We build drive units for a large robot maker that reopens our price every year. We need an AC servo motor with holding brake and absolute encoder for a main arm axis; it bolts to the arm casting and turns the input gear of a separate reducer.

1. Output: 1.4 kW from a 200 V three-phase amplifier; 8.9 N·m continuous at 1,500 rpm, 23 N·m peak, 3,000 rpm top speed.
2. Arm face: 130 mm square, 110 H7 bore 10 mm deep, then 60 mm of free width to 17 mm ahead of the face. Four M8 bolts on a 145 mm circle, tightened from the motor's side.
3. Gear seat: shaft 22 h6, 40 mm long, ending 58 mm ahead of the face, with a 6 x 6 x 32 key and M6 end thread. The gear puts 690 N across its middle and 340 N along it. Bearings last 12,000 h at 1,500 rpm under both.
4. Room: 180 mm behind the face; 110 mm from the axis on one side, 75 mm on the other three. Mass 11 kg at most.
5. Brake: holds 18 N·m without power, worn or new; releases at 24 V less 10 %.
6. Position: 17 bits a turn, with turns counted through a power cut on the controller's battery.
7. Harness: a seven-pin M23 power plug from the rear and an eight-pin M12 signal plug, coding A.
8. Surroundings: 40 °C air, IP67 with plugs fitted.
9. Service: technicians reach the encoder without disturbing a wire, and free a stuck motor without levers. Draw it with the encoder open.
10. Volume 12,000 a year; works cost below $240.
11. The maker is a motor firm with foundry, press, machining, grinding, winding and moulding shops, and outside suppliers of forgings, profiles, powder parts, springs, gears, rubber, electronics and plating.

# The design

**What the gear and the arm ask**

1. **Load cases.** The bearing centres lie 2.5 and 118 mm behind the mounting face, and the gear load acts 38 mm ahead of it. The front bearing therefore carries 690 x 156 / 115.5 = 932 N and the rear one 242 N. The torque cases are 8.9 N·m for heat, 23 N·m for strength, and the brake's full grip.

**Torque inside a 130 mm square**

2. **Core size.** The M8 heads are 13 mm across on a radius of 72.5 mm. A frame with a 64 mm waist radius clears them by 2 mm, so the bolts can be driven from behind. That leaves room for a 122 mm core. With a 74 mm bore, a 72 mm rotor and 55 mm of length, the rated shear in the gap is 8.9 / (2π x 0.0365² x 0.055) = 19 kPa, and 50 kPa at peak.

3. **Magnets.** Surface magnets would need ground arcs and a sleeve to hold them at speed. Plain blocks are cheaper, so each of the eight poles takes two blocks of 13 x 4 x 54.5 mm, glued in one V-shaped pocket in the sheets. The cost aim decides this.

4. **Winding.** A segmented stator packs more wire, but twelve joints would have to stay round about a 1 mm gap. I keep each 0.5 mm sheet as one ring and wind it by needle through 3 mm mouths. Each of the twelve coils has 56 turns of 0.95 mm wire, and each phase has two parallel paths. At an estimated 10.6 A the density is 5.3 / 0.709 = 7.5 A/mm². The estimated back-voltage at 3,000 rpm is 168 V, below the 200 V supply.

**A brake wrapped round the rear bearing**

5. **Nesting.** The brake sits between rotor and encoder. With the rear bearing behind it, the bearing would start at 123 mm instead of 111 mm, and the motor would grow from 162.8 to 174.8 mm. That fits, but it pays for 12 mm of shaft and housing that do nothing. I recess the brake body to 59 mm, and the 57 mm bearing hub stands inside it.

6. **Grip.** Twelve springs of 69 N press a two-faced disc at 45 mm radius: 12 x 69 x 2 x 0.045 x 0.35 = 26 N·m. With a smooth lining (0.28) and 0.1 mm of wear it is 20 N·m. Six graded spacers set the 0.2 mm gap; a shorter set goes in when it reaches 0.3 mm. The coil takes 24² / 22 = 26 W.

**A shell that comes cheaply in numbers**

7. **Frame.** A cast frame 72 mm long with 1° of draft would leave 1.3 mm a side to turn out of its core bore. An extruded 6063 profile has no draft, and its screw ports, ribs and corner channels come with the die. The cost aim settles it. The core is 0.1 mm oversize and goes into the warmed frame, with retaining compound, against a shoulder. A 4 mm pin clocks it.

8. **Ends.** The front flange and finned rear housing are A380 die castings. Spigots centre them, and a dowel in a radial slot clocks each one without fighting its spigot. Four M6 screws hold each end, with 10.5 mm of thread engaged in front and 11 mm behind.

9. **Bearings.** A 6205 in front locates the shaft. A 6204 behind floats against a 90 N wave washer, because the aluminium shell grows more than the shaft. Both sit in steel liners, since a bare aluminium seat would open by about 0.04 mm when 65 K warmer and let the rings creep. Front load is 0.56 x 932 + 1.7 x 430 = 1,250 N. With a 14 kN rating, life is (14 / 1.25)³ million turns, about 15,500 h.

10. **Shaft.** It is C45, stepped down both ways from a 40 mm collar. At the front circlip groove, bending is 690 x 33 / 1,340 = 17 MPa; a notch factor of 5 makes it 85 MPa, and C45 bears some 250 MPa reversed. The output key presses on its seat with 2,360 / (26 x 2.8) = 32 MPa under the brake's full 26 N·m.

**An encoder kept from dust and stray field**

11. **Sensing.** A magnetic encoder would read 28 mm behind the brake's electromagnet. I use a glass disc on a 1 to 10 taper, a lamp below it and a receiver on the board above. A rubber bush filled with epoxy closes the wire hole to brake dust.

12. **Signal lead.** The M12 receptacle stands beside the encoder. Its six wires run in a channel under the seal of a 15 mm high ring, which stays screwed to the housing, and rise inside it. A cover in one piece would have to pass over the whole encoder and need about 193 mm behind the face, 13 mm more than there is. On the ring it needs 193 - 15 = 178 mm. The cover comes off with four short screws of its own and no wire moves. It is drawn off, lying ahead of the shaft; the motor ships and runs with it on.

13. **Power lead.** A small cast box on top turns the M23 receptacle to the rear. The phase leads run behind the yoke and rise through one slot. Earth has its own lug, on a bare seat of the frame.

14. **Freeing the motor.** The flange has two opposite M4 jacking holes, and one long screw stays in one of them.

**Making**

- Flange, rear housing, encoder cover, box and lid: die-cast A380. Draft and cored thick places are in the shapes, with 0.6 mm of stock on the main turned faces.
- Frame: extruded, sawn, bored and tapped.
- Encoder ring: extruded, sawn, faced, grooved, drilled and tapped.
- Stator and rotor sheets: progressive dies, 110 of each, bonded.
- Shaft, liners, code hub, spacers, brake body and encoder base: turned. Shaft seats are ground, and the liners are bored after pressing.
- Armature, brake plate, rotor plates and bearing retainer: blanked; the armature and brake plate are then ground, and the rotor plates bored.
- Brake hub: sintered, because splines and keyway then come from the press.
- Friction disc: hot-pressed phenolic, faced to thickness.
- Insulators, wedges and bobbin: moulded PBT-GF30. Slot liners: die-cut PET film.
- Encoder wall: rolled strip. Brake springs: coiled. Encoder board: four-layer FR4. Gaskets: one moulded, one die-cut.
- Bought: bearings, seal, O-rings, magnets, wire, wave washer, circlips, keys, receptacles, glass disc, lamp and screws.

**Assembly**

1. Bond and wind the core, varnish it, and shrink the frame over it.
2. Build and gauge the brake on the bench around a mandrel.
3. Stand the rear housing mouth up. Fit signal receptacle, leads, wave washer and brake, then lower the stator on.
4. Build the rotor with the front flange, brake hub and both bearings.
5. Lower it on a guide, because the magnets pull sideways. Turn the shaft until the splines drop in.
6. Fit seal, output key, earth, box and power receptacle.
7. Fit the encoder, shim the receiver gap, screw on the ring, set zero, and screw on the cover.

For service, the cover gives access to the board. An M5 screw in the hub's thread forces the code hub off its taper.

**Check against the brief**

- Output: to be tested. Estimates are 29 A at peak, close to the pins' 30 A, and 115 °C in the winding. If the peak runs higher, the coils need more turns of thinner wire. There is no winding sensor; the amplifier's overload model guards it.
- Arm face and gear seat: met. The 110 h7 spigot is 6 mm long. The nose is 48 mm across and ends 14.3 mm ahead of the face. The 22 h6 seat is 40 mm long and ends at 58 mm.
- Bearing life: met by calculation for fatigue, about 15,500 h; the grease's life when hot is to be tested.
- Room: met for the motor with its cover on, mating plugs and cables not counted: 162.8 mm behind the face, 98.3 mm to the lid's top, 65 mm on the other sides. Only 35 mm remain behind the M12 receptacle, so an angled plug must be agreed with the buyer.
- Mass: met by estimate, 10 kg; to be weighed.
- Brake hold: met by calculation, 20 N·m worn with a smooth lining; friction to be tested. Release at low voltage: to be tested.
- Position: to be tested. The receiver gap is 0.8 mm, and end play and tolerances may take an estimated 0.73 mm of it. With 0.07 mm left, this chain must be summed, heat included, before the gap is fixed. The receiver and the battery-fed turn counter aren't in the model yet.
- Harness: met, with seven pins in the rear-facing M23 and eight in the M12, coding A.
- 40 °C and IP67: to be tested. The seal holds only with the encoder cover on and both plugs in.
- Service: met by calculation for encoder access inside the 180 mm of room. No wire moves, and the cover comes off its ring within 178 mm behind the face. Jacking to be tested.
- Volume: the processes above suit 12,000 a year.
- Cost: not costed; a priced parts list must first show it under $240. Block magnets, the extruded frame, die-cast ends and the sintered hub serve it.
- Weak spot: at the tight end of its tolerance the core keeps its grip hot, but a small core can lose it. The compound and pin then carry the torque. At 23 N·m the compound sees only 0.02 MPa of shear; its hold after heat cycles is to be tested.

design.py (build123d, millimetres) builds the pieces and their assembly, and ends with product, the parts list, where each made piece names the folder of its shop programs. Its other words: bodies: what moves as one, the first standing still; joins: how the copies of a body hold; joints: a tree, each at 0 in the pose drawn; after: joints that move first; flexible: thin and springy; stops: copies that meet at the end of a range; springs: their two ends; cables: drawn only; order: each copy with the way it comes from, and how far; show: about six seconds of the product at work; stands: false if it is held, hung or bolted down; mounted: what a wall, door or bench holds; beside: lies by the product; part_of: the larger machine; yearly: how many are made in a year; spec: the ratings, loads, sizes and flows of such a product; drives: what moves each axis; tolerances: datums, sizes and fits that matter, by piece. Part 1 of 3:

FILE: design.py
"""AC servo motor for a robot's main axis: 1.4 kW, 130 mm flange, holding brake, absolute encoder with its cover off."""
import functools
import math

from build123d import *


# Every main piece but the connector box has the motor's axis as its z, pointing from the flange to the encoder, and y up.
# A name that ends in _AT is a distance behind the flange's mounting face.

# ---- Outline and fits
SQUARE, CORNER_R = 130, 18
BAND, WAIST_R = 80, 64  # the four flats, and the round between them that clears the mounting bolts
BORE, REAR_BORE = 122, 120  # the frame's seat for the core, and its bore behind the core's shoulder
SLIP = 0.04  # clearance of a pilot, off the shaft
TIGHT, LINER_STOCK = 0.08, 0.15  # a steel liner in aluminium keeps half of this when hot; the stock is bored out of it once it is pressed in
JOURNAL_BAND, SPIGOT_BAND, GROOVE_PLACE = (-0.002, 0.007), (-0.015, 0.02), 0.05  # on the sizes as drawn: k5, 110 h7, and the front circlip's groove from its shoulder
LINER_BAND, FRONT_BORE_BAND, REAR_BORE_BAND = (0, 0.02), (-0.012, 0.018), (-0.005, 0.015)  # the liners' outsides, and their bores within J7 and H7
STATOR_BAND, ROTOR_BAND = (-0.055, 0.055), (-0.035, 0.035)  # the stamped edges of the two shrink fits
STOCK = 0.6  # on the faces of a die casting that are machined
LEAD_IN = 0.5
EDGE_BREAK = 0.3  # on the cut edges of flange and frame that a hand meets
QUARTERS = (0, 90, 180, 270)
TIE_X, TIE_Y = -33.5, 58  # a main screw; the other three follow round the axis
DOWEL_D, DOWEL_L = 6, 12  # clocks each end housing, opposite the top main screw
DOWEL_PLACE = (-TIE_X, TIE_Y)
DOWEL_ROOM, DOWEL_ROUGH_D = DOWEL_L / 2 + 0.5, DOWEL_D - 0.2  # how deep its holes are, and their size before the last cut
DOWEL_SLOT_L, DOWEL_SLOT_W = DOWEL_D + 0.6, DOWEL_D + 0.05  # in each end housing, along the radius, so that the spigot alone centres it
JOINT_L, JOINT_GROOVE, JOINT_GROOVE_W = 4.5, 1.6, 2  # spigots in the frame and their O-ring grooves
O_RING_CORD, O_RING_ROOM, O_RING_UNDER = 1.5, 1.15, 2.5  # the cord, its squeezed height, and how much smaller a ring is than the frame's bore
SPOT_DEEP = 0.15  # spot faces that are kept free of paint and carry the earth
PITCH = {2.5: 0.45, 3: 0.5, 4: 0.7, 5: 0.8, 6: 1}
CORE_D = {2.5: 2.05, 3: 2.5, 4: 3.3, 5: 4.2, 6: 5}
CLEAR_D = {2.5: 2.9, 3: 3.4, 4: 4.5, 6: 6.6}

# ---- Front flange: 130 square, 4 x 9 on 145, spigot 110 h7
FLANGE_T, MOUNT_CIRCLE, MOUNT_D, MOUNT_CHAMFER = 12, 145, 9, 0.8
MOUNT_FACE_D, MOUNT_FACE_DEEP, FLANGE_DRAFT = 14, 0.3, 1
SPIGOT_D, SPIGOT_H = 110, 6
TIE_SINK_D, TIE_SINK_DEEP = 10.5, 6.5
JACK_PLACE, JACK_L, JACK_IN = (44.5, 60), 60, 8  # the long M4 screw stands in one of two opposite jacking holes
FLANGE_RIM, FLANGE_POCKET_FROM, FLANGE_POCKET_DEEP, MOUNT_BOSS_D = 3, 14, 5.5, 14.4  # the corners are cored out of the mounting face
WEB_FRONT, WEB_BACK, FLANGE_RIBS, FLANGE_RIB_T = 1, 5, 8, 3
NOSE_OUT, NOSE_D, FRONT_HUB_D = 8.3, 48, 66
NOSE_AT = -SPIGOT_H - NOSE_OUT
SEAL_AT, SEAL_OD, SEAL_W, THROAT_D = -7, 40, 7, 37  # the air side of the lip seal
FRONT_BEARING = (25, 52, 15, 33.6)  # 6205: bore, outside, width, inner ring
FRONT_BEARING_AT, LINER_WALL = -5, 2
RETAINER_AT = FRONT_BEARING_AT + FRONT_BEARING[2]
NIP = 0.25  # the outer ring stands proud of hub and liner, so the retainer clamps the narrowest bearing too
FRONT_HUB_AT = RETAINER_AT - NIP
RETAINER_T, RETAINER_OD, RETAINER_ID, RETAINER_CIRCLE, RETAINER_THREAD = 3, 74, 46, 64, 6  # screwed from inside into blind holes
SUNK_HEAD_D = 6.72  # ISO 10642 M3

# ---- Frame
FRAME_L = 72
REAR_AT = FLANGE_T + FRAME_L
RIB_PITCH, RIB_GAP, RIB_DEEP = 1.1, 0.7, 0.4
FLAT_RIBS, FLAT_RIB_FROM, LEDGE_RIBS, LEDGE_RIB_FROM = 10, 26, 13, 50.9
GROOVE_FROM, GROOVE_TO, GROOVE_DEEP = 21.5, 25, 4
PORT_D, TIE_THREAD = 5, 13  # ways along the profile, with stock to put the dowels' holes in their true place, and the depth of the main screws' threads
LEAD_SLOT_AT, LEAD_SLOT_W, LEAD_SLOT_L, LEAD_SLOT_R = 75.3, 12.6, 7.2, 2.2
EARTH_AT, EARTH_SPOT_D, STOP_SPOT_D = 56.5, 9, 5.8
CORE_PIN_X, CORE_PIN_AT, CORE_PIN_D, CORE_PIN_L = 16, 22, 4, 8  # flush with the top; it clocks the core as the frame goes on
RELIEF_L, RELIEF_DEEP = 1.4, 0.3  # at the core's shoulder

# ---- Stator: twelve teeth on a ring of one piece, wound by a needle
SHEET_T, SHEETS, STATOR_OD = 0.5, 110, BORE + 0.1
CORE_AT, CORE_L = 17, SHEET_T * SHEETS
CORE_END_AT = CORE_AT + CORE_L
PIN_NOTCH_W, PIN_NOTCH_Y = CORE_PIN_D + 0.1, SQUARE / 2 - CORE_PIN_L - 0.5
EARTH_NOTCH_W, EARTH_NOTCH_Y = 5, 60.3  # clears the earth screw's tip
TEETH, STATOR_ID, TOOTH_W, SLOT_FROM, SLOT_TO, SLOT_R, SLOT_MOUTH, NEEDLE_LANE = 12, 74, 12, 38.5, 54.5, 0.6, 3, 2.6
SLOT_ANGLES = [360 / TEETH * k for k in range(TEETH)]
TOOTH_ANGLES = [360 / TEETH * (k + 0.5) for k in range(TEETH)]
FILM_T, FILM_PLAY, FILM_PROUD = 0.25, 0.02, 2.5  # the slot liners stand out of the core by their creepage distance
WEDGE_W, WEDGE_T, WEDGE_STEM, WEDGE_TO = 7, 0.9, (2.2, 1.8), 54.1
CAP_T, CAP_R, CAP_D, CHEEK_W, CHEEK_T, CHEEK_H = 2.6, 1, 113.6, 9.5, 1.6, 9.5  # the insulator on each end of the core
COIL_FROM, COIL_TO, COIL_OFF = 39.6, 54.1, 0.3  # along the tooth, and off the steel

# ---- Rotor: eight poles, each a deep V of two buried magnets
ROTOR_D, SEAT_D, POLES = 72, 36, 8
MAGNET_W, MAGNET_T, MAGNET_L, MAGNET_PLAY = 13, 4, CORE_L - 0.5, 0.1
V_APEX, V_FLOOR, V_ANGLE, V_START, BRIDGE = 18.1, 21.2, 47, 4.7, 0.8
TAB_W, TAB_DEEP, TAB_PLAY = 6, 2.5, 0.06
END_PLATE_D, END_PLATE_T = 70, 3

# ---- Shaft: end 22 h6, 58 from the flange
TIP_AT, END_D, END_L, END_THREAD, END_SHOULDER_D = -58, 22, 40, 14, 24.4
OUTPUT_KEY, BRAKE_KEY = (6, 6, 32, 3.5), (8, 7, 20, 4)  # DIN 6885 A for shafts of 22 and 25: width, height, length, depth of the seat
KEY_TIGHT = 0.02  # P9
COLLAR_D, SHOULDER_D = 40, 31
CLIP_T, CLIP_GROOVE_D, CLIP_GROOVE_W = 1.2, 23.9, 1.3  # DIN 471 25 x 1.2
BEARING_TIGHT, BALL_D = 0.004, 7.9
REAR_BEARING = (20, 47, 14, 28.6)  # 6204
REAR_BEARING_AT, WAVE_H, LINER_LIP = 111, 2.2, 1
STUB_D, TAPER_AT, TAPER_L, TAPER, STUB_THREAD = 12, 138.5, 9, 1 / 10, 9
STUB_END_AT = TAPER_AT + TAPER_L

# ---- Brake, a unit that is built and tested on the bench and then bolted in
# Twelve springs of 69 N on two faces at radius 45 hold 26 N m at a friction of 0.35, and 21 N m at 0.28.
BRAKE_AT, BRAKE_L, BRAKE_OD, BRAKE_ID = 99, 24, 113, 56
BRAKE_RIM, BRAKE_NECK_D, BRAKE_NECK_END, BRAKE_BACK_D, BRAKE_RECESS_D, BRAKE_RECESS_FROM = 11.5, 110, 15.2, 95.8, 59, 10.5
POCKET_ID, POCKET_OD, POCKET_DEEP, BOBBIN_T = 72, 94, 18.5, 1
BOBBIN_R, GATE_ROOM = 0.5, 0.6  # the bobbin's inside corners, and the room round its rim for the gates' vestiges and the potting
BRAKE_GAP, ARMATURE_T, DISC_T, BRAKE_PLATE_T, RING_OD = 0.2, 4.8, 4, 4.8, 112.6
SPACER_L = BRAKE_GAP + ARMATURE_T + DISC_T  # in grades of 0.02: a set is picked for a gap of 0.18 to 0.2 on a feeler, and a shorter set when it has worn to 0.3
SPACER_D, SPACER_BORE, SPACER_CIRCLE, SPACER_ANGLES, SPACER_PLAY, SPACER_THREAD = 6, 3.2, 104, range(0, 360, 60), 0.3, 7.5
BRAKE_CIRCLE, BRAKE_ANGLES, BRAKE_THREAD, NOTCH_W = 105, (30, 150, 270), 8.1, 7.6  # the unit's own screws are reached through notches in plate and armature
SCALLOP_W, SCALLOP_CIRCLE, SCALLOP_FLOOR = 12, 107.6, 13  # in the body's back, for the housing's pads
LEAD_ANGLE, LEAD_NOTCH_W, LEAD_NOTCH_DEEP = 90, 5, 5
SPRINGS, SPRING_CIRCLE, SPRING_TURN, SPRING_HOLE = 12, 103.5, 15, 7.4
SPRING_D, SPRING_WIRE, SPRING_COILS, SPRING_FITTED, SPRING_FREE = 7, 1.2, 5, 11, 14.2
DISC_OD, DISC_BAND_D, DISC_RELIEF = 97, 84, 0.4
DISC_AT = BRAKE_AT - SPACER_L
HUB_AT, HUB_L, HUB_D, SPLINE_L, SPLINE_LEAD, HUB_KEYWAY = 85.5, 22, 38, 10, 1.2, 3.3
SPLINES, SPLINE_ROOT, SPLINE_TIP, SPLINE_W, SPLINE_PLAY = 24, 49, 54, (4, 2.4), 0.15

# ---- Rear housing, from its joint face
PLATE_T, PLATE_PARTING, PARTING_STEP = 19, 7.5, 0.2
BARREL_R, BARREL_END, END_R, END_FACE, END_WALL = 62, 29, 50, 44, 4
FINS, FIN_PITCH, FIN_T, FIN_R, FIN_NOSE, FIN_BLEND, FIN_DRAFT = 7, 7.5, 2.6, 64, 6, 1.5, 0.8
TIE_RELIEF_D = 16
POST_FROM, POST_TO, POST_END, POST_HOLE, POST_THREAD = 20, 31.5, 42.5, (26, 56.5), 8
PLATE_CORE, SMALL_CORE, POST_CORE, POST_CORE_END, POST_HOLLOW, POST_HOLLOW_END = (25, 59), (18, 60.3), (26, 59.5), 27, (25, 46.2), 38.5  # cores in the thick places
EAR_R, EAR_FROM, EAR_TO, EAR_END = 54.5, 14, 38, 46.5
PAD_H, PAD_D, PAD_LOBE = 0.8, 69, (-15, 24, 36.5)
PAD_ARM = (-47.5, -15, 13.5)
COVER_CIRCLE, COVER_TURN = 76, 56  # four M3 holes in the pad, for the ring under the encoder's cover
BOSS_D, BOSS_END, PILOT_D, PILOT_H, REAR_THROAT_D = 62, 47.5, 36, 2, 24
REAR_HUB_FROM, REAR_HUB_D, BRAKE_PILOT_FROM, BRAKE_PAD_W = 26.5, 57, 22, 7.6
ROOM_MOUTH_R, ROOM_R, ROOM_CONE_FROM, ROOM_FLOOR_R = 57.4, 56.9, 30.8, 48.4  # the cast room round the brake

# ---- Encoder
BASE_AT = REAR_AT + BOSS_END
BASE_D, BASE_RIM, BASE_CONE, DECK, BASE_HOLLOW, BASE_BORE = 63, 4.5, 8.5, 12, 9, 20
BASE_CIRCLE, BASE_POCKET_W, BASE_POCKET_FLOOR, BASE_POCKET_R, BASE_THREAD = 57.2, 13, 3.5, 2.2, 5.2
BASE_NOTCH_ANGLE, BASE_NOTCH_W, BASE_NOTCH_R = 133, 18, 27.5
WALL_D, WALL_T, WALL_SEAM, WALL_NOTCH_W, WALL_NOTCH_DEEP, WALL_NOTCH_ANGLE = 52, 0.8, 0.1, 15, 4, 86
POST_L, POST_STUD, POST_AF, POST_CIRCLE, POST_ANGLES = 10, 6, 5, 43.6, (105, 185, 335)
SHIM_ID, SHIM_OD, SHIM_T = 3, 6, 0.5  # DIN 988, picked from 0.1 to 1 in steps of 0.1 to bring the receiver to its gap
BOARD_AT, BOARD_D, BOARD_T, BOARD_HOLE, BOARD_SCREW_HOLE = BASE_AT + DECK + SHIM_T + POST_L, 50, 1.6, 8, 2.7
BOARD_PIN_D, BOARD_PIN_L, BOARD_PIN_IN, BOARD_PIN_HOLE, BOARD_PIN_CIRCLE, BOARD_PIN_ANGLES = 2.5, 16, 4, 2.55, 44.6, (5, 170)  # they locate the board
WALL_H = BOARD_AT + BOARD_T - BASE_AT - BASE_CONE
RECEIVER_H, RECEIVER_GAP, CODE_D, CODE_T, TRACK_R, TRACK_ANGLE = 0.9, 0.8, 36, 1, 15, 285  # the gap takes the shaft's end play
CODE_AT = BOARD_AT - RECEIVER_H - RECEIVER_GAP - CODE_T
LAMP_D, LAMP_H, LAMP_FLANGE_D, LAMP_FLANGE_T, LAMP_PITCH, LAMP_LEG, LAMP_SEAT_D = 4.7, 6, 5.4, 0.3, 2.54, 2, 4.75  # TO-46, in a reamed seat
LAMP_WAY_R, LAMP_WAY_ANGLE, GROMMET_HOLE, GROMMET_PANEL, GROMMET_ROOM = 14.4, 255, 4, 2, 7
CODE_HUB_AT, CODE_HUB_L, CODE_HUB_D, CODE_FLANGE_D, CODE_FLANGE_T, CODE_SEAT_D = 139.5, 13.6, 16, 22, 2, 12
CODE_PLAY = 0.2  # the disc is pushed until its tracks run true to the taper, and then its glue is cured
FORCING_D, HUB_WASHER = 5, (3.2, 7, 0.5)  # an M5 screw in place of the M3 forces the hub off its taper; ISO 7089 M3
BOARD_TURN = 23
LAMP_SOCKET_R, LAMP_SOCKET_PITCH, LAMP_SOCKET_H = 21.6, 1, 4.7  # Molex Pico-Clasp under the board
SOCKET_PLACE, SOCKET_PITCH, SOCKET_MOUTH, SOCKET_H = (-19.7, -4.2), 1, 3.5, 3.2  # Molex Pico-Clasp, six ways; it opens toward the board's -x

# ---- Signal receptacle under the encoder, and the way of its lead beneath the encoder ring's seal
SIGNAL_ANGLE, SIGNAL_R, SIGNAL_BOSS, SIGNAL_PILOT_D, SIGNAL_RING_D = 285, 47.5, 20.6, 10, 14
# M12 x 1 flange receptacle, IEC 61076-2-101 coding A, eight pins; its key points away from the motor's axis
SIGNAL_SQUARE, SIGNAL_FLANGE_T, SIGNAL_HOLES, SIGNAL_D, SIGNAL_L, SIGNAL_MOUTH, SIGNAL_BACK_D, SIGNAL_BACK_L = 20, 3.5, 14, 12, 10, 8.4, 9.8, 3.5
SIGNAL_PIN_D, SIGNAL_PIN_L, SIGNAL_PIN_RING, SIGNAL_PIN_ANGLES = 0.8, 6, 2.75, (26, -26, 77, -77, 129, -129, 180)
CHANNEL_FROM, CHANNEL_W, CHANNEL_DEEP = 29.2, 6.6, 2.8  # cast in the floor of the brake's room
WAY_R, WAY_D, WAY_DEEP, WAY_NOTCH_W = 28.4, 3.5, 8, 6  # drilled down to the channel through the encoder's boss; the base is notched over it
BUSH_D, BUSH_BORE, BUSH_L, BUSH_FLANGE_D, BUSH_FLANGE_T = 3.9, 1.8, 4, 4.5, 1

# ---- Encoder cover, from its joint face
COVER_ON = False  # False: taken off, it lies ahead of the shaft's end with its O-ring and screws. True: screwed on, as the motor is shipped and run
COVER_BORE, COVER_H, COVER_WALL, COVER_CORNER_R, COVER_DRAFT = 64, 19, 2.5, 2, 1.5
ENCODER_RING_H, ENCODER_RING_SINK_D, ENCODER_RING_THREAD = 15, 6, 6  # it stays on the housing under the cover, and the encoder's base pilots it
ENCODER_RING_TURN = 20  # from the ring's own screws to the cover's
COVER_RIM_D, COVER_RIM_H, COVER_EAR_D, COVER_EAR_H, COVER_BLEND, COVER_SCREW_L = 72, 3, 9, 7.4, 0.6, 12
COVER_RING_D, COVER_GROOVE_ID, COVER_OFF_AT = 65, 65.6, -100

# ---- Connector box: x across, y toward the flange from its receptacle face, z up from its foot
GASKET_T, GASKET_GAP, GASKET_HOLE, STOP_D = 1, 0.8, 5.7, 5.3  # the lid screws clamp through stops that leave the gaskets 0.8
COLLAR_T, COLLAR_L, LUG_WINDOW_FROM = 1, 3.8, 18  # the foot gasket lines the slot for the leads
BOX_AT, BOX_FOOT, BOX_W, BOX_L, BOX_R, BOX_WALL = 88, SQUARE / 2 + GASKET_GAP, 30, 40, 2.5, 3.1
BOX_H, BOX_SEAT, BOX_HEAD, BOX_RIM, BOX_CORE_DEEP = 32.4, 26.7, 7, 2, 12
BOX_SCREWS = [(x, y) for x in (-10, 10) for y in (14, 35)]
BOX_BOSS_R, BOX_POCKET_D, BOX_POCKET_DEEP, BOX_POCKETS = 4.5, 4, 9, [(-10.2, 9.1), (10.2, 9.1)]
LID_REAR, LID_FRONT, LID_SEAT, LID_SINK_D, LID_SPOT_D, LID_NOSE_W, LID_NOSE = 5, 3.2, 2.8, 8.4, 6.5, 10, 1.5
PLUG_UP, PLUG_HOLE_D, PLUG_THREAD = 16.2, 17.5, 4.9
PLUG_RING_D, PLUG_PILOT_D, PLUG_PILOT_DEEP = 24, 20, 4  # for an O-ring under the receptacle's flange, and for its rear spigot
# M23 x 1 flange receptacle with seven 2 mm crimp pins that clip in from behind
PLUG_SQUARE, PLUG_FLANGE_T, PLUG_HOLES, PLUG_D, PLUG_PITCH, PLUG_L, PLUG_THREADS = 29.5, 3, 23, 23, 1, 15, 11
PLUG_MOUTH, PLUG_FLOOR, PLUG_BACK_D, PLUG_BACK_L = 20.4, 6, 19.8, 3.5
PIN_D, PIN_RING, PIN_TIP, PIN_BARREL_D, PIN_BARREL = 2, 5, 16.5, 2.8, (-1.5, 3.5)


# ================================================================ shared sketches
ABOVE, BELOW = (Align.CENTER, Align.CENTER, Align.MIN), (Align.CENTER, Align.CENTER, Align.MAX)


def polar(r, angle):
    return (r * math.cos(math.radians(angle)), r * math.sin(math.radians(angle)))


def swung(point, angle):
    c, s = polar(1, angle)
    return (point[0] * c - point[1] * s, point[0] * s + point[1] * c)


def ring_of(circle, angles):
    return [polar(circle / 2, a) for a in angles]


TIES = [swung((TIE_X, TIE_Y), a) for a in QUARTERS]
PORTS = [swung(DOWEL_PLACE, a) for a in QUARTERS]
PLATE_CORES = [swung((side * PLATE_CORE[0], PLATE_CORE[1]), a) for a in QUARTERS for side in (-1, 1) if (a, side) != (0, 1)]
SMALL_CORES = [swung((side * SMALL_CORE[0], SMALL_CORE[1]), a) for a in QUARTERS for side in (-1, 1)]
MOUNTS = ring_of(MOUNT_CIRCLE, [a + 45 for a in QUARTERS])
RETAINER_SCREWS = ring_of(RETAINER_CIRCLE, [a + 45 for a in QUARTERS])
JACKS = [swung(JACK_PLACE, a) for a in (0, 180)]
COVER_SCREWS = ring_of(COVER_CIRCLE, [a + COVER_TURN for a in QUARTERS])
BRAKE_SCREWS = ring_of(BRAKE_CIRCLE, BRAKE_ANGLES)
SPRING_PLACES = ring_of(SPRING_CIRCLE, [SPRING_TURN + 360 / SPRINGS * k for k in range(SPRINGS)])
SPACERS = ring_of(SPACER_CIRCLE, SPACER_ANGLES)
BASE_SCREWS = ring_of(BASE_CIRCLE, QUARTERS)
POSTS = ring_of(POST_CIRCLE, POST_ANGLES)
LAMP, LAMP_WAY = polar(TRACK_R, TRACK_ANGLE), polar(LAMP_WAY_R, LAMP_WAY_ANGLE)
BOARD_PINS = ring_of(BOARD_PIN_CIRCLE, BOARD_PIN_ANGLES)
PLUG_SCREWS = [(x * PLUG_HOLES / 2, y * PLUG_HOLES / 2) for x in (-1, 1) for y in (-1, 1)]
PINS = [(0, 0), *ring_of(2 * PIN_RING, range(30, 360, 60))]
SIGNAL, WAY = polar(SIGNAL_R, SIGNAL_ANGLE), polar(WAY_R, SIGNAL_ANGLE)
SIGNAL_CORNERS = [(x * SIGNAL_HOLES / 2, y * SIGNAL_HOLES / 2) for x in (-1, 1) for y in (-1, 1)]
SIGNAL_SCREWS = [swung((SIGNAL_R + x, y), SIGNAL_ANGLE) for x, y in SIGNAL_CORNERS]
SIGNAL_PINS = [*ring_of(2 * SIGNAL_PIN_RING, SIGNAL_PIN_ANGLES), (0, 0)]


def outline(points, plane=Plane.XY):
    """A face through the points; a third number rounds that corner."""
    with BuildSketch(plane) as face:
        with BuildLine():
            Polyline(*[p[:2] for p in points], close=True)
        make_face()
        for x, y, r in (p for p in points if len(p) > 2):
            fillet(face.vertices().sort_by_distance((x, y, 0))[0], r)
    return face.sketch


def half_section(points):
    """The half section of a round piece, from (radius, z)."""
    return outline(points, Plane.XZ)


def hole_section(d, depth, core=None, point=True):
    """A blind hole down from z = 0; with a core it is tapped, and the drill goes 1.5 pitches further."""
    if core:
        deep = depth + drill_over(d)
        return [(0, 0), (d / 2, 0), (d / 2, -depth), (core / 2, -depth), (core / 2, -deep), (0, -deep - 0.3 * core)]
    return [(0, 0), (d / 2, 0), (d / 2, -depth), (0, -depth - 0.3 * d * point)]


def drill_over(d):
    return round(1.5 * PITCH[d] + 0.1, 1)


@functools.cache
def blind(d, depth, tapped=False, point=True):
    with BuildPart() as hole:
        revolve(half_section(hole_section(d, depth, CORE_D[d] if tapped else None, point)), Axis.Z)
    return hole.part


def on(z, places, down=False):
    """Places on the plane at z; down turns them over, for holes that enter from below."""
    return [Location((x, y, z), (180 * down, 0, 0)) for x, y in places]


def joint_spigot(bore, face, way):
    """The spigot that enters the frame, from its root on the joint face to its end."""
    r, g = (bore - SLIP) / 2, bore / 2 - O_RING_ROOM
    steps = [(r, 0), (r, JOINT_GROOVE), (g, JOINT_GROOVE), (g, JOINT_GROOVE + JOINT_GROOVE_W), (r, JOINT_GROOVE + JOINT_GROOVE_W), (r, JOINT_L - 0.4), (r - 0.4, JOINT_L)]
    return [(x, face + way * z) for x, z in steps]


def bore_mouth(d, z, way):
    """The lead-in of a bore that runs from z in that way."""
    return [(d / 2 + LEAD_IN, z), (d / 2, z + way * LEAD_IN)]


def dowel_slot():
    with BuildSketch() as slot:
        with Locations(DOWEL_PLACE):
            SlotOverall(DOWEL_SLOT_L, DOWEL_SLOT_W, rotation=math.degrees(math.atan2(DOWEL_PLACE[1], DOWEL_PLACE[0])))
    return slot.sketch


def cross_outline(inset=0):
    with BuildSketch() as cross:
        Circle(WAIST_R - inset)
        Rectangle(SQUARE - 2 * inset, BAND - 2 * inset)
        Rectangle(BAND - 2 * inset, SQUARE - 2 * inset)
    return cross.sketch


# ================================================================ housings
SWING = 100  # a radius outside all corners
FRONT_SEAT_D, REAR_SEAT_D = FRONT_BEARING[1] + 2 * LINER_WALL, REAR_BEARING[1] + 2 * LINER_WALL
FLANGE_END = FLANGE_T + JOINT_L
FLANGE_REAR_CUT = [(SWING, FLANGE_T), *joint_spigot(BORE, FLANGE_T, 1), (50, FLANGE_END)]
FLANGE_BORE_CUT = [(38, FRONT_HUB_AT), *bore_mouth(FRONT_SEAT_D, FRONT_HUB_AT, -1), (FRONT_SEAT_D / 2, FRONT_BEARING_AT), (THROAT_D / 2, FRONT_BEARING_AT), (THROAT_D / 2, SEAL_AT - 1)]
FLANGE_FRONT_CUT = [(SWING, 0), ((SPIGOT_D - 0.02) / 2, 0), ((SPIGOT_D - 0.02) / 2, -SPIGOT_H + LEAD_IN), ((SPIGOT_D - 0.02) / 2 - LEAD_IN, -SPIGOT_H), (49, -SPIGOT_H)]
FLANGE_SEAL_CUT = [(NOSE_D / 2 + 1, NOSE_AT), (SEAL_OD / 2 + 0.3, NOSE_AT), (SEAL_OD / 2, NOSE_AT + 1), (SEAL_OD / 2, SEAL_AT), (THROAT_D / 2 - 1, SEAL_AT)]


@functools.cache
def flange_pocket():
    near, far, deep, face = FLANGE_POCKET_FROM, SQUARE / 2 - FLANGE_RIM, FLANGE_POCKET_DEEP + STOCK, Plane.XY.offset(-STOCK)
    with BuildPart() as pocket:
        extrude(outline([(near, near), (far, near, 1), (far, far, CORNER_R - FLANGE_RIM), (near, far, 1)], face), amount=deep, taper=3)
        for place, d in (((0, 0), BORE - 2), (MOUNTS[0], MOUNT_BOSS_D)):
            with Locations((*place, -STOCK)):
                Cone(d / 2, d / 2 + 0.3, deep, align=ABOVE, mode=Mode.SUBTRACT)
        with BuildSketch(face.offset(deep)):  # a rib ties the boss to the corner
            with Locations(MOUNTS[0]):
                Rectangle(CORNER_R, 8, rotation=45, align=(Align.MIN, Align.CENTER))
        extrude(amount=-deep, taper=3, mode=Mode.SUBTRACT)
    return pocket.part


@functools.cache
def flange_casting():
    k, hub, seat = STOCK, FRONT_HUB_D / 2, FRONT_SEAT_D / 2
    section = [
        (SEAL_OD / 2 - k, NOSE_AT - k), (SEAL_OD / 2 - k - 0.3, SEAL_AT - k), (THROAT_D / 2 - k, SEAL_AT - k), (THROAT_D / 2 - k - 0.1, SEAL_AT + 1), (THROAT_D / 2 - k, FRONT_BEARING_AT + k),
        (seat - k - 0.3, FRONT_BEARING_AT + k, 1), (seat - k + 0.2, FRONT_HUB_AT + k), (hub - 0.3, FRONT_HUB_AT + k), (hub, WEB_BACK, 1.5), (57.6, WEB_BACK, 1.5), (58.2, FLANGE_END + k),
        (BORE / 2 + k - 0.1, FLANGE_END + k), (BORE / 2 + k + 0.1, FLANGE_T + k), (BORE / 2 + k + 0.1, -k), (SPIGOT_D / 2 + k + 0.1, -k), (SPIGOT_D / 2 + k - 0.1, -SPIGOT_H - k), (51, -SPIGOT_H - k),
        (50.6, WEB_FRONT, 1.5), (hub, WEB_FRONT, 1.5), (hub - 0.4, -8.5, 1.5), (NOSE_D / 2 + 0.3, -8.5, 1.5), (NOSE_D / 2, NOSE_AT - k)]
    with BuildPart() as casting:
        with BuildSketch(Plane.XY.offset(FLANGE_T + k)):
            RectangleRounded(SQUARE, SQUARE, CORNER_R)
        extrude(amount=-(FLANGE_T + 2 * k), taper=FLANGE_DRAFT)
        Cylinder(BORE / 2 - 1, 4 * FLANGE_T, mode=Mode.SUBTRACT)
        revolve(half_section(section), Axis.Z)
        with BuildSketch(Plane.XY.offset(WEB_FRONT + 0.5)):  # ribs inside the spigot
            with PolarLocations(42, FLANGE_RIBS):
                Rectangle(22, FLANGE_RIB_T + 0.4)
        extrude(amount=-(WEB_FRONT + SPIGOT_H - 0.5), taper=2)
        with BuildSketch(Plane.XY.offset(WEB_BACK - 0.5)):  # bosses of the retainer's screws
            with Locations(RETAINER_SCREWS):
                Circle(3.9)
        extrude(amount=FRONT_HUB_AT + k - WEB_BACK + 0.5, taper=2)
        with BuildSketch(Plane.XY.offset(-k)):  # cored holes
            with Locations(MOUNTS):
                Circle(MOUNT_D / 2 - 0.4)
        extrude(amount=FLANGE_T + 2 * k, taper=1.5, mode=Mode.SUBTRACT)
        with BuildSketch(Plane.XY.offset(-k)):
            with Locations(TIES):
                Circle(TIE_SINK_D / 2 - 0.4)
        extrude(amount=TIE_SINK_DEEP, taper=3, mode=Mode.SUBTRACT)
        with PolarLocations(0, 4):
            add(flange_pocket(), mode=Mode.SUBTRACT)
    return casting.part


def make_front_flange():
    with BuildPart() as flange:
        add(flange_casting())
        for cut in ([*FLANGE_REAR_CUT, (50, 30), (SWING, 30)], [*FLANGE_BORE_CUT, (0, SEAL_AT - 1), (0, 30), (38, 30)],
                    [*FLANGE_FRONT_CUT, (49, -30), (SWING, -30)], [*FLANGE_SEAL_CUT, (THROAT_D / 2 - 1, -30), (NOSE_D / 2 + 1, -30)]):
            revolve(half_section(cut), Axis.Z, mode=Mode.SUBTRACT)
        with Locations(on(FLANGE_T, MOUNTS)):
            Hole(MOUNT_FACE_D / 2, MOUNT_FACE_DEEP)
        with Locations(on(FLANGE_T - MOUNT_FACE_DEEP, MOUNTS)):
            CounterSinkHole(MOUNT_D / 2, MOUNT_D / 2 + MOUNT_CHAMFER, counter_sink_angle=90)
        with Locations(on(0, TIES, down=True)):
            CounterBoreHole(CLEAR_D[6] / 2, TIE_SINK_D / 2, TIE_SINK_DEEP)
        with Locations(on(FRONT_HUB_AT, RETAINER_SCREWS)):
            add(blind(3, RETAINER_THREAD, tapped=True), mode=Mode.SUBTRACT)
        with Locations(on(FLANGE_T, JACKS)):
            Hole(2)
        extrude(dowel_slot(), amount=FLANGE_T, mode=Mode.SUBTRACT)
    return flange.part


def frame_side():
    """One of the profile's four sides, from the corner channel on the right to the one on the left."""
    top, edge = SQUARE / 2, BAND / 2
    vee = lambda middle: [(middle - RIB_GAP / 2, 0), (middle, RIB_DEEP), (middle + RIB_GAP / 2, 0)]
    ledge = [(edge - deep, y) for k in range(LEDGE_RIBS) for y, deep in vee(LEDGE_RIB_FROM + k * RIB_PITCH)]
    flat = [(x, top - deep) for k in range(FLAT_RIBS) for x, deep in vee(FLAT_RIB_FROM + k * RIB_PITCH)]
    groove = [(GROOVE_TO, top), (GROOVE_TO, top - GROOVE_DEEP), (GROOVE_FROM, top - GROOVE_DEEP), (GROOVE_FROM, top)]
    half = [(edge, math.sqrt(WAIST_R**2 - edge**2)), *ledge, (edge, top), *flat[::-1], *groove]
    return half + [(-x, y) for x, y in half[::-1]]


FRAME_SHOULDER = CORE_END_AT - FLANGE_T
FRAME_BORE_CUT = [(BORE / 2 + 0.4, 0), (BORE / 2, 1), (BORE / 2, FRAME_SHOULDER - RELIEF_L), (BORE / 2 + RELIEF_DEEP, FRAME_SHOULDER - RELIEF_L / 2), (BORE / 2 + RELIEF_DEEP, FRAME_SHOULDER),
                  (REAR_BORE / 2, FRAME_SHOULDER), (REAR_BORE / 2, FRAME_L - 1), (REAR_BORE / 2 + 0.4, FRAME_L)]
FRAME_TOP_HOLES = [(x, BOX_AT - y - FLANGE_T) for x, y in BOX_SCREWS]


def make_frame():
    with BuildPart() as frame:
        with BuildSketch():
            with BuildLine():
                for a in QUARTERS:
                    side = [swung(p, a) for p in frame_side()]
                    Polyline(*side)
                    ThreePointArc(side[-1], polar(WAIST_R, a + 135), swung(side[0], 90))
            make_face()
            with Locations(TIES):
                Circle(CORE_D[6] / 2, mode=Mode.SUBTRACT)
            with Locations(PORTS):
                Circle(PORT_D / 2, mode=Mode.SUBTRACT)
        extrude(amount=FRAME_L)
        revolve(half_section([(0, 0), *FRAME_BORE_CUT, (0, FRAME_L)]), Axis.Z, mode=Mode.SUBTRACT)
        for end in (0, FRAME_L):
            with Locations(on(end, TIES)):
                Hole(3, TIE_THREAD)
            with Locations(on(end, [DOWEL_PLACE])):
                Hole(DOWEL_ROUGH_D / 2, DOWEL_ROOM)
                Hole(DOWEL_D / 2, DOWEL_L / 2)
        top, wall = Plane.XZ.offset(-SQUARE / 2), 8  # under the box: its screws, the earth screw and the way for the leads
        with BuildSketch(top):
            with Locations(FRAME_TOP_HOLES):
                Circle(1.5)
            with Locations((0, EARTH_AT - FLANGE_T)):
                Circle(2)
            with Locations((0, LEAD_SLOT_AT - FLANGE_T)):
                RectangleRounded(LEAD_SLOT_W, LEAD_SLOT_L, LEAD_SLOT_R)
        extrude(amount=wall, mode=Mode.SUBTRACT)
        with BuildSketch(top):  # bare seats of the box's stops and of the earth lug
            with Locations(FRAME_TOP_HOLES):
                Circle(STOP_SPOT_D / 2)
            with Locations((0, EARTH_AT - FLANGE_T)):
                Circle(EARTH_SPOT_D / 2)
        extrude(amount=SPOT_DEEP, mode=Mode.SUBTRACT)
        with Locations(Location((CORE_PIN_X, SQUARE / 2, CORE_PIN_AT - FLANGE_T), (-90, 0, 0))):
            Hole(CORE_PIN_D / 2, CORE_PIN_L)
    return frame.part


BRAKE_SEAT = BRAKE_AT + SCALLOP_FLOOR - REAR_AT
REAR_SEAT_END = REAR_BEARING_AT + REAR_BEARING[2] + WAVE_H + LINER_LIP - REAR_AT
HOUSING_FRONT_CUT = [(SWING, 0), *joint_spigot(REAR_BORE, 0, -1), (50, -JOINT_L)]
HOUSING_PILOT_CUT = [(ROOM_R - 0.05, BRAKE_PILOT_FROM - 1.5), (BRAKE_OD / 2, BRAKE_PILOT_FROM), (BRAKE_OD / 2, BRAKE_SEAT), (ROOM_FLOOR_R - 0.5, BRAKE_SEAT)]
HOUSING_BORE_CUT = [(REAR_HUB_D / 2 + 1, REAR_HUB_FROM), *bore_mouth(REAR_SEAT_D, REAR_HUB_FROM, 1), (REAR_SEAT_D / 2, REAR_SEAT_END), (REAR_THROAT_D / 2, REAR_SEAT_END), (REAR_THROAT_D / 2, BOSS_END + PILOT_H + 1)]
BOSS_REACH = SIGNAL_R + SIGNAL_BOSS / 2 + 2  # one cut faces the seats of the encoder and of the signal receptacle
HOUSING_BOSS_CUT = [(BOSS_REACH, BOSS_END), ((PILOT_D - SLIP) / 2, BOSS_END), ((PILOT_D - SLIP) / 2, BOSS_END + PILOT_H - LEAD_IN), ((PILOT_D - SLIP) / 2 - LEAD_IN, BOSS_END + PILOT_H), (REAR_THROAT_D / 2 - 1, BOSS_END + PILOT_H)]


def fin_root(x, z, r):
    """The blend at the root of a fin, where the barrel has that radius; both its ends dip into the metal."""
    half, barrel = FIN_T / 2 - (z - PLATE_T) * math.tan(math.radians(FIN_DRAFT)), lambda u: math.sqrt(r**2 - u**2)
    with BuildSketch(Plane.XY.offset(z)) as root:
        with BuildLine():
            ends = []
            for side in (-1, 1):
                flank, out = x + side * half, x + side * (half + FIN_BLEND)
                corner, top, foot = Vector(flank, barrel(flank)), Vector(flank - side * 0.15, barrel(x) + FIN_BLEND), Vector(out, barrel(out) - 0.15)
                ThreePointArc(top, corner + (top + foot - 2 * corner) * 0.33, foot)
                ends.append((top, foot))
            Line(ends[0][0], ends[1][0])
            Polyline(ends[0][1], (x, barrel(x) - 2), ends[1][1])
        make_face()
    return root.sketch


@functools.cache
def housing_fin(k):
    """Thinner toward its tip, with a round edge, a round nose and a blended root."""
    x = (k - (FINS - 1) / 2) * FIN_PITCH
    nose = [(0, PLATE_T - 1), (FIN_R + 1, PLATE_T - 1), (FIN_R - 0.6, END_FACE - 0.5, FIN_NOSE), (0, END_FACE - 0.5)]
    with BuildPart() as fin:
        with BuildSketch(Plane.XY.offset(PLATE_T - 0.5)):
            with Locations((x, math.sqrt(FIN_R**2 - x**2))):
                RectangleRounded(FIN_T, 24, FIN_T / 2 - 0.1, align=(Align.CENTER, Align.MAX))
        extrude(amount=END_FACE - PLATE_T + 1, taper=FIN_DRAFT)
        loft([fin_root(x, z, r) for z, r in ((PLATE_T - 0.7, BARREL_R + 0.25), (BARREL_END, BARREL_R - 0.35), (END_FACE, END_R))], ruled=True)
        revolve(half_section(nose), Axis.Z, mode=Mode.INTERSECT)
    return fin.part


@functools.cache
def housing_room():
    """The core that forms the inside; it leaves three pads for the brake"""
    k, floor, pilot, seat = STOCK, END_FACE - END_WALL, BRAKE_OD / 2, REAR_SEAT_D / 2
    section = [(0, -JOINT_L - k), (ROOM_MOUTH_R, -JOINT_L - k), (ROOM_R, BRAKE_PILOT_FROM - 3), (pilot - k + 0.2, BRAKE_PILOT_FROM - 1.5), (pilot - k - 0.1, ROOM_CONE_FROM), (ROOM_FLOOR_R, floor, 2),
               (REAR_HUB_D / 2 + 0.3, floor, 1.5), (REAR_HUB_D / 2 - 0.1, REAR_HUB_FROM - k), (seat - k + 0.2, REAR_HUB_FROM - k), (seat - k - 0.3, REAR_SEAT_END - k, 1),
               (REAR_THROAT_D / 2 - k, REAR_SEAT_END - k), (REAR_THROAT_D / 2 - k - 0.3, BOSS_END + PILOT_H + k), (0, BOSS_END + PILOT_H + k)]
    with BuildPart() as room:
        revolve(half_section(section), Axis.Z)
        with BuildSketch(Plane.XY.offset(floor + 0.5)):
            for a in BRAKE_ANGLES:
                with Locations(polar(BRAKE_CIRCLE / 2 + 5, a)):
                    SlotCenterToCenter(10, BRAKE_PAD_W + 0.6, rotation=a)
        extrude(amount=BRAKE_SEAT - k - floor - 0.5, taper=1.5, mode=Mode.SUBTRACT)
    return room.part


@functools.cache
def signal_core():
    """On the room's core: a pin for the signal receptacle's hole, and a rib for its lead's channel"""
    floor = END_FACE - END_WALL
    with BuildPart() as core:
        with BuildSketch(Plane.XY.offset(BOSS_END + STOCK)):
            with Locations(SIGNAL):
                Circle(SIGNAL_PILOT_D / 2 - 0.5)
        extrude(amount=ROOM_CONE_FROM - BOSS_END - STOCK, taper=-2.5)
        with BuildSketch(Plane.XY.offset(floor - 2)):
            with Locations(polar((CHANNEL_FROM + SIGNAL_R) / 2, SIGNAL_ANGLE)):
                RectangleRounded(SIGNAL_R - CHANNEL_FROM + 0.4, CHANNEL_W + 0.4, 1.2, rotation=SIGNAL_ANGLE)
        extrude(amount=CHANNEL_DEEP + 2, taper=3)
    return core.part


@functools.cache
def housing_casting():
    k = STOCK
    outside = [(0, -JOINT_L - k), (REAR_BORE / 2 + k - 0.1, -JOINT_L - k), (REAR_BORE / 2 + k + 0.1, -k), (BARREL_R + 0.3, -k), (BARREL_R + 0.3, PLATE_T - 1), (BARREL_R - 0.1, BARREL_END, 3), (END_R, END_FACE, 1),
               (BOSS_D / 2 + 0.2, END_FACE), (BOSS_D / 2, BOSS_END + k), (PILOT_D / 2 + k + 0.1, BOSS_END + k), (PILOT_D / 2 + k, BOSS_END + PILOT_H + k), (0, BOSS_END + PILOT_H + k)]
    with BuildPart() as casting:
        parting = Plane.XY.offset(PLATE_PARTING)  # the dies meet in a small step round the plate
        extrude(parting * cross_outline(), amount=PLATE_T - PLATE_PARTING, taper=1.2)
        extrude(parting * cross_outline(PARTING_STEP), amount=-PLATE_PARTING - k, taper=1.2)
        revolve(half_section(outside), Axis.Z)
        add([Rot(0, 0, a) * housing_fin(k) for a in QUARTERS for k in range(FINS - (a == 0))])  # on top, the post takes the last fin's place
        with BuildSketch(Plane.XY.offset(PLATE_T - 1)):  # the square post beside the top fins
            with Locations(((POST_FROM + POST_TO) / 2, SQUARE / 2 - 0.3)):
                RectangleRounded(POST_TO - POST_FROM + 0.6, 28, 0.8, align=(Align.CENTER, Align.MAX))
        extrude(amount=POST_END - PLATE_T + 1, taper=1)
        with BuildSketch(Plane.XY.offset(BARREL_END + 5)):  # two ears on the end face
            Circle(EAR_R)
            Circle(END_R - 1.2, mode=Mode.SUBTRACT)
            with BuildSketch(mode=Mode.INTERSECT):
                for a, b in ((EAR_FROM, EAR_TO), (180 - EAR_TO, 180 - EAR_FROM)):
                    add(outline([polar(END_R / 2, a), polar(SWING, a), polar(SWING, b), polar(END_R / 2, b)]))
        extrude(amount=EAR_END - BARREL_END - 5, taper=2)
        with BuildSketch(Plane.XY.offset(END_FACE - 0.2)):  # the pad round the boss
            Circle(PAD_D / 2)
            for a in QUARTERS:
                add(outline([swung(p, a) + r for p, r in (((PAD_LOBE[0], 0), ()), ((PAD_LOBE[1], 0), ()), ((PAD_LOBE[1], PAD_LOBE[2]), (2,)), ((PAD_LOBE[0], PAD_LOBE[2]), (2,)))]))
            add(outline([(0, PAD_ARM[2]), (PAD_ARM[0], PAD_ARM[2], 2), (PAD_ARM[0], PAD_ARM[1] + 2, 2), (0, PAD_ARM[1] + 2)]))
        extrude(amount=PAD_H + 0.2)
        with BuildSketch(Plane.XY.offset(BARREL_END + 2)):  # the signal receptacle's boss
            with Locations(SIGNAL):
                RectangleRounded(SIGNAL_BOSS + 0.8, SIGNAL_BOSS + 0.8, 3.7, rotation=SIGNAL_ANGLE)
        extrude(amount=BOSS_END + k - BARREL_END - 2, taper=1.5)
        with BuildSketch(Plane.XY.offset(END_FACE)):  # room for the main screws' heads
            with Locations(TIES):
                Circle(TIE_RELIEF_D / 2 + 0.4)
        extrude(amount=PLATE_T - END_FACE, taper=1.2, mode=Mode.SUBTRACT)
        add(housing_room(), mode=Mode.SUBTRACT)
        add(signal_core(), mode=Mode.SUBTRACT)
        with BuildSketch(Plane.XY.offset(-k)):  # cored corners
            with Locations(PORTS[1:]):
                Circle(3.5)
            with Locations(DOWEL_PLACE):
                Circle(DOWEL_D / 2 - 0.3)
            with Locations(PLATE_CORES):
                Circle(2.3)
            with Locations(SMALL_CORES):
                Circle(1.8)
        extrude(amount=PLATE_T - 3, taper=2.5, mode=Mode.SUBTRACT)
        with BuildSketch(Plane.XY.offset(-k)):
            with Locations(TIES):
                Circle(CLEAR_D[6] / 2 - 0.3)
        extrude(amount=PLATE_T + k, taper=1.5, mode=Mode.SUBTRACT)
        with BuildSketch(Plane.XY.offset(-k)):  # one core reaches on into the post
            with Locations(POST_CORE):
                Circle(3)
        extrude(amount=POST_CORE_END + k, taper=1.5, mode=Mode.SUBTRACT)
        with BuildSketch(Plane.XY.offset(POST_CORE_END)):
            with Locations(POST_HOLLOW):
                Circle(3.2)
        extrude(amount=POST_HOLLOW_END - POST_CORE_END, taper=3, mode=Mode.SUBTRACT)
        with BuildSketch(Plane.XY.offset(POST_END)):
            with Locations(POST_HOLE):
                Circle(CORE_D[4] / 2 - 0.1)
        extrude(amount=-POST_THREAD - 1, taper=2, mode=Mode.SUBTRACT)
    return casting.part

def make_rear_housing():
    with BuildPart() as housing:
        add(housing_casting())
        for cut in ([*HOUSING_FRONT_CUT, (50, -20), (SWING, -20)], [*HOUSING_PILOT_CUT, (HOUSING_PILOT_CUT[-1][0], 10), (HOUSING_PILOT_CUT[0][0], 10)],
                    [*HOUSING_BORE_CUT, (0, BOSS_END + PILOT_H + 1), (0, 0), (REAR_HUB_D / 2 + 1, 0)], [*HOUSING_BOSS_CUT, (REAR_THROAT_D / 2 - 1, 60), (BOSS_REACH, 60)]):
            revolve(half_section(cut), Axis.Z, mode=Mode.SUBTRACT)
        with Locations(on(PLATE_T, TIES)):
            Hole(CLEAR_D[6] / 2)
        with Locations(on(BRAKE_SEAT, BRAKE_SCREWS, down=True)):
            add(blind(4, BRAKE_THREAD, tapped=True), mode=Mode.SUBTRACT)
        with Locations(on(END_FACE + PAD_H, COVER_SCREWS)):
            Hole(1.5)
        extrude(dowel_slot(), amount=DOWEL_ROOM, mode=Mode.SUBTRACT)
        with Locations(on(BOSS_END, BASE_SCREWS + SIGNAL_SCREWS)):
            add(blind(2.5, BASE_THREAD, tapped=True), mode=Mode.SUBTRACT)
        with Locations((*SIGNAL, BOSS_END)):  # the signal receptacle's pilot and O-ring, and the way of its lead
            Cylinder(SIGNAL_PILOT_D / 2, WAY_DEEP, align=BELOW, mode=Mode.SUBTRACT)
            Cylinder(SIGNAL_RING_D / 2, O_RING_ROOM, align=BELOW, mode=Mode.SUBTRACT)
        with Locations((*WAY, BOSS_END)):
            Cylinder(WAY_D / 2, WAY_DEEP, align=BELOW, mode=Mode.SUBTRACT)
        with Locations(on(POST_END, [POST_HOLE])):
            add(blind(4, POST_THREAD, tapped=True), mode=Mode.SUBTRACT)
    return housing.part


# Steel seats for the bearings, pressed into the aluminium
FRONT_LINER_L = FRONT_HUB_AT - FRONT_BEARING_AT
FRONT_LINER_OUT = [((FRONT_SEAT_D + TIGHT) / 2 - LEAD_IN, 0), ((FRONT_SEAT_D + TIGHT) / 2, LEAD_IN), ((FRONT_SEAT_D + TIGHT) / 2, FRONT_LINER_L)]
FRONT_LINER_BORE, REAR_LINER_BORE = FRONT_BEARING[1], REAR_BEARING[1] + 0.01  # each liner is bored to size last, after pressing
FRONT_LINER_IN = [*bore_mouth(FRONT_LINER_BORE, FRONT_LINER_L, -1), *bore_mouth(FRONT_LINER_BORE, 0, 1)[::-1]]
REAR_LINER_L = REAR_SEAT_END - REAR_HUB_FROM
REAR_LINER_OUT = [((REAR_SEAT_D + TIGHT) / 2, 0), ((REAR_SEAT_D + TIGHT) / 2, REAR_LINER_L - LEAD_IN), ((REAR_SEAT_D + TIGHT) / 2 - LEAD_IN, REAR_LINER_L)]
REAR_LINER_IN = [*bore_mouth(REAR_LINER_BORE, 0, 1), (REAR_LINER_BORE / 2, REAR_LINER_L - LINER_LIP), (19.5, REAR_LINER_L - LINER_LIP), (19.5, REAR_LINER_L)]


def make_front_liner():
    with BuildPart() as liner:
        revolve(half_section(FRONT_LINER_OUT + FRONT_LINER_IN), Axis.Z)
    return liner.part


def make_rear_liner():
    with BuildPart() as liner:
        revolve(half_section(REAR_LINER_OUT + REAR_LINER_IN[::-1]), Axis.Z)
    return liner.part


def make_bearing_retainer():
    with BuildPart() as retainer:
        with BuildSketch():
            Circle(RETAINER_OD / 2)
            Circle(RETAINER_ID / 2, mode=Mode.SUBTRACT)
        extrude(amount=RETAINER_T)
        with Locations(on(RETAINER_T, RETAINER_SCREWS)):
            CounterSinkHole(CLEAR_D[3] / 2, SUNK_HEAD_D / 2, counter_sink_angle=90)
    return retainer.part


# ================================================================ stator and rotor
HALF_PITCH = 180 / TEETH


def slot_corners(inset=0, r=SLOT_R):
    """The two right-hand corners of a slot about +y, at the shoe and at the yoke."""
    c, s = polar(1, HALF_PITCH)
    return [((y * s - TOOTH_W / 2 - inset) / c, y, r) for y in (SLOT_FROM + inset, SLOT_TO - inset)]


def mirrored(half):
    """An outline from its right half."""
    return [*half, *[(-x, *rest) for x, *rest in half[::-1]]]


def slot_outline():
    """A slot and its mouth, cut on into the bore."""
    return mirrored([(SLOT_MOUTH / 2, STATOR_ID / 2 - 2), (SLOT_MOUTH / 2, SLOT_FROM), *slot_corners()])


def rim_notch(x, width, floor):
    return [(x + side * width / 2, y) for side, y in ((-1, floor), (1, floor), (1, BORE / 2 + 1), (-1, BORE / 2 + 1))]


RIM_NOTCHES = [rim_notch(CORE_PIN_X, PIN_NOTCH_W, PIN_NOTCH_Y), rim_notch(0, EARTH_NOTCH_W, EARTH_NOTCH_Y)]


def make_stator_sheet():
    with BuildPart() as sheet:
        with BuildSketch():
            Circle(STATOR_OD / 2)
            Circle(STATOR_ID / 2, mode=Mode.SUBTRACT)
            with PolarLocations(0, TEETH):
                add(outline(slot_outline()), mode=Mode.SUBTRACT)
            for notch in RIM_NOTCHES:
                add(outline(notch), mode=Mode.SUBTRACT)
        extrude(amount=SHEET_T)
    return sheet.part


FILM_L, WEDGE_FROM = CORE_L + 2 * FILM_PROUD, SLOT_FROM + FILM_T + 2 * FILM_PLAY


def make_slot_liner():
    """One folded film lines yoke, flanks and shoes of a slot about +y."""
    outer = mirrored([(SLOT_MOUTH / 2, SLOT_FROM + FILM_PLAY), *slot_corners(FILM_PLAY)])
    inner = mirrored([(SLOT_MOUTH / 2, SLOT_FROM + FILM_PLAY + FILM_T), *slot_corners(FILM_PLAY + FILM_T, SLOT_R - FILM_T)])
    with BuildPart() as liner:
        extrude(outline(outer + inner[::-1]), amount=FILM_L, dir=(0, 0, 1))
    return liner.part


def make_slot_wedge():
    """Its head laps the liner's lips and shuts the slot; its stem fills the needle's lane and parts the two phases."""
    neck = WEDGE_FROM + WEDGE_T
    with BuildPart() as wedge:
        extrude(outline(mirrored([(WEDGE_W / 2, WEDGE_FROM), (WEDGE_W / 2, neck), (WEDGE_STEM[0] / 2, neck), (WEDGE_STEM[1] / 2, WEDGE_TO)])), amount=FILM_L, dir=(0, 0, 1))
    return wedge.part


def make_insulator():
    """A ring with a finger on each tooth; the core's end face is z = 0."""
    cheeks = (COIL_FROM - CHEEK_T / 2, COIL_TO + CHEEK_T / 2)
    with BuildPart() as tooth:
        section = mirrored([(TOOTH_W / 2, 0), (TOOTH_W / 2, CAP_T, CAP_R)])
        extrude(outline(section, Plane.XZ.offset(CHEEK_T - COIL_FROM)), amount=CAP_D / 2 - 0.6 - COIL_FROM + CHEEK_T, dir=(0, 1, 0))
        with BuildSketch(Plane.XY.offset(CAP_T)):  # cheeks that hold the coil's end
            with Locations([(0, y) for y in cheeks]):
                Rectangle(CHEEK_W, CHEEK_T)
        extrude(amount=CHEEK_H - CAP_T, taper=1.5)
    with BuildPart() as insulator:
        with BuildSketch():
            Circle(CAP_D / 2)
            RegularPolygon(SLOT_TO, TEETH, major_radius=False, rotation=HALF_PITCH, mode=Mode.SUBTRACT)
        extrude(amount=CAP_T)
        with PolarLocations(0, TEETH, HALF_PITCH):
            add(tooth.part)
    return insulator.part


COIL_WINDOW, COIL_BACK = TOOTH_W + 2 * COIL_OFF, SLOT_TO - COIL_OFF
COIL_WIDEST = swung((NEEDLE_LANE / 2, COIL_BACK), HALF_PITCH)[1]


def coil_build(y):
    """The winding's depth along the tooth: it ends at the needle's lane, or at the back of the slot."""
    c, s = polar(1, HALF_PITCH)
    return min((y * s - NEEDLE_LANE / 2) / c, (COIL_BACK - y * c) / s) - COIL_WINDOW / 2


def make_coil():
    """56 turns of 0.95 wire round a tooth along +y; the middle of the core is z = 0."""
    long = CORE_L + 2 * CAP_T
    with BuildPart() as coil:
        for y in (COIL_FROM, COIL_WIDEST, COIL_TO):
            with BuildSketch(Plane.XZ.offset(-y)):
                RectangleRounded(COIL_WINDOW + 2 * coil_build(y), long + 2 * coil_build(y), coil_build(y))
        loft(ruled=True)
        Box(COIL_WINDOW, BORE, long, mode=Mode.SUBTRACT)
    return coil.part


def magnet_pocket():
    """The V of a pole about +y. Each arm runs on to a thin bridge at the rim, so that little flux leaks round the magnet."""
    t, w, half_pole = MAGNET_T + 2 * MAGNET_PLAY, V_START + MAGNET_W + MAGNET_PLAY, 180 / POLES
    low, high = [(x, y + V_APEX) for x, y in (swung((w, side), V_ANGLE) for side in (0, t))]
    web = swung(low, half_pole)[0]
    barrier = swung((web, math.sqrt((ROTOR_D / 2 - BRIDGE) ** 2 - web**2)), -half_pole)
    half = [((V_FLOOR - V_APEX) / math.tan(math.radians(V_ANGLE)), V_FLOOR), low, barrier, high]
    return [*half, (0, V_APEX + t / math.cos(math.radians(V_ANGLE))), *[(-x, y) for x, y in half[::-1]]]


ROTOR_BORE, TAB_Y = SEAT_D - 0.05, SEAT_D / 2 - TAB_DEEP + 0.2


def make_rotor_sheet():
    with BuildPart() as sheet:
        with BuildSketch():
            Circle(ROTOR_D / 2)
            Circle(ROTOR_BORE / 2, mode=Mode.SUBTRACT)
            with Locations((0, TAB_Y)):  # a tab in the shaft's keyway carries the torque
                Rectangle(TAB_W - TAB_PLAY, 2 * TAB_DEEP, align=(Align.CENTER, Align.MIN))
            with PolarLocations(0, POLES):
                add(outline(magnet_pocket()), mode=Mode.SUBTRACT)
        extrude(amount=SHEET_T)
    return sheet.part


END_PLATE_BORE = ROTOR_BORE


def make_rotor_plate():
    with BuildPart() as plate:
        revolve(half_section([(END_PLATE_D / 2, 0), (END_PLATE_D / 2, END_PLATE_T), (END_PLATE_BORE / 2, END_PLATE_T), *bore_mouth(END_PLATE_BORE, 0, 1)[::-1]]), Axis.Z)
    return plate.part


FRONT_JOURNAL, REAR_JOURNAL, HUB_SEAT_D = FRONT_BEARING[0] + BEARING_TIGHT, REAR_BEARING[0] + BEARING_TIGHT, FRONT_BEARING[0] - 0.02
COLLAR_AT, SEAT_END_AT = CORE_AT - END_PLATE_T, CORE_END_AT + END_PLATE_T + 1
TAB_WAY = (CORE_AT, SEAT_END_AT + 1)
CLIP_GROOVES = (FRONT_BEARING_AT - CLIP_GROOVE_W, HUB_AT + HUB_L)
KEYSEATS = ((TIP_AT + END_L / 2 - 1, END_D, OUTPUT_KEY), (HUB_AT + HUB_L / 2, HUB_SEAT_D, BRAKE_KEY))  # middle, on the diameter, key
# Each half runs from its end to the collar
SHAFT_FRONT = [(END_D / 2 - 1, TIP_AT), (END_D / 2, TIP_AT + 1), (END_D / 2, TIP_AT + END_L), (END_SHOULDER_D / 2, TIP_AT + END_L), (FRONT_JOURNAL / 2, TIP_AT + END_L + 1), (FRONT_JOURNAL / 2, RETAINER_AT),
               (SHOULDER_D / 2, RETAINER_AT), (SHOULDER_D / 2, RETAINER_AT + 1.5), (COLLAR_D / 2, RETAINER_AT + 1.5)]
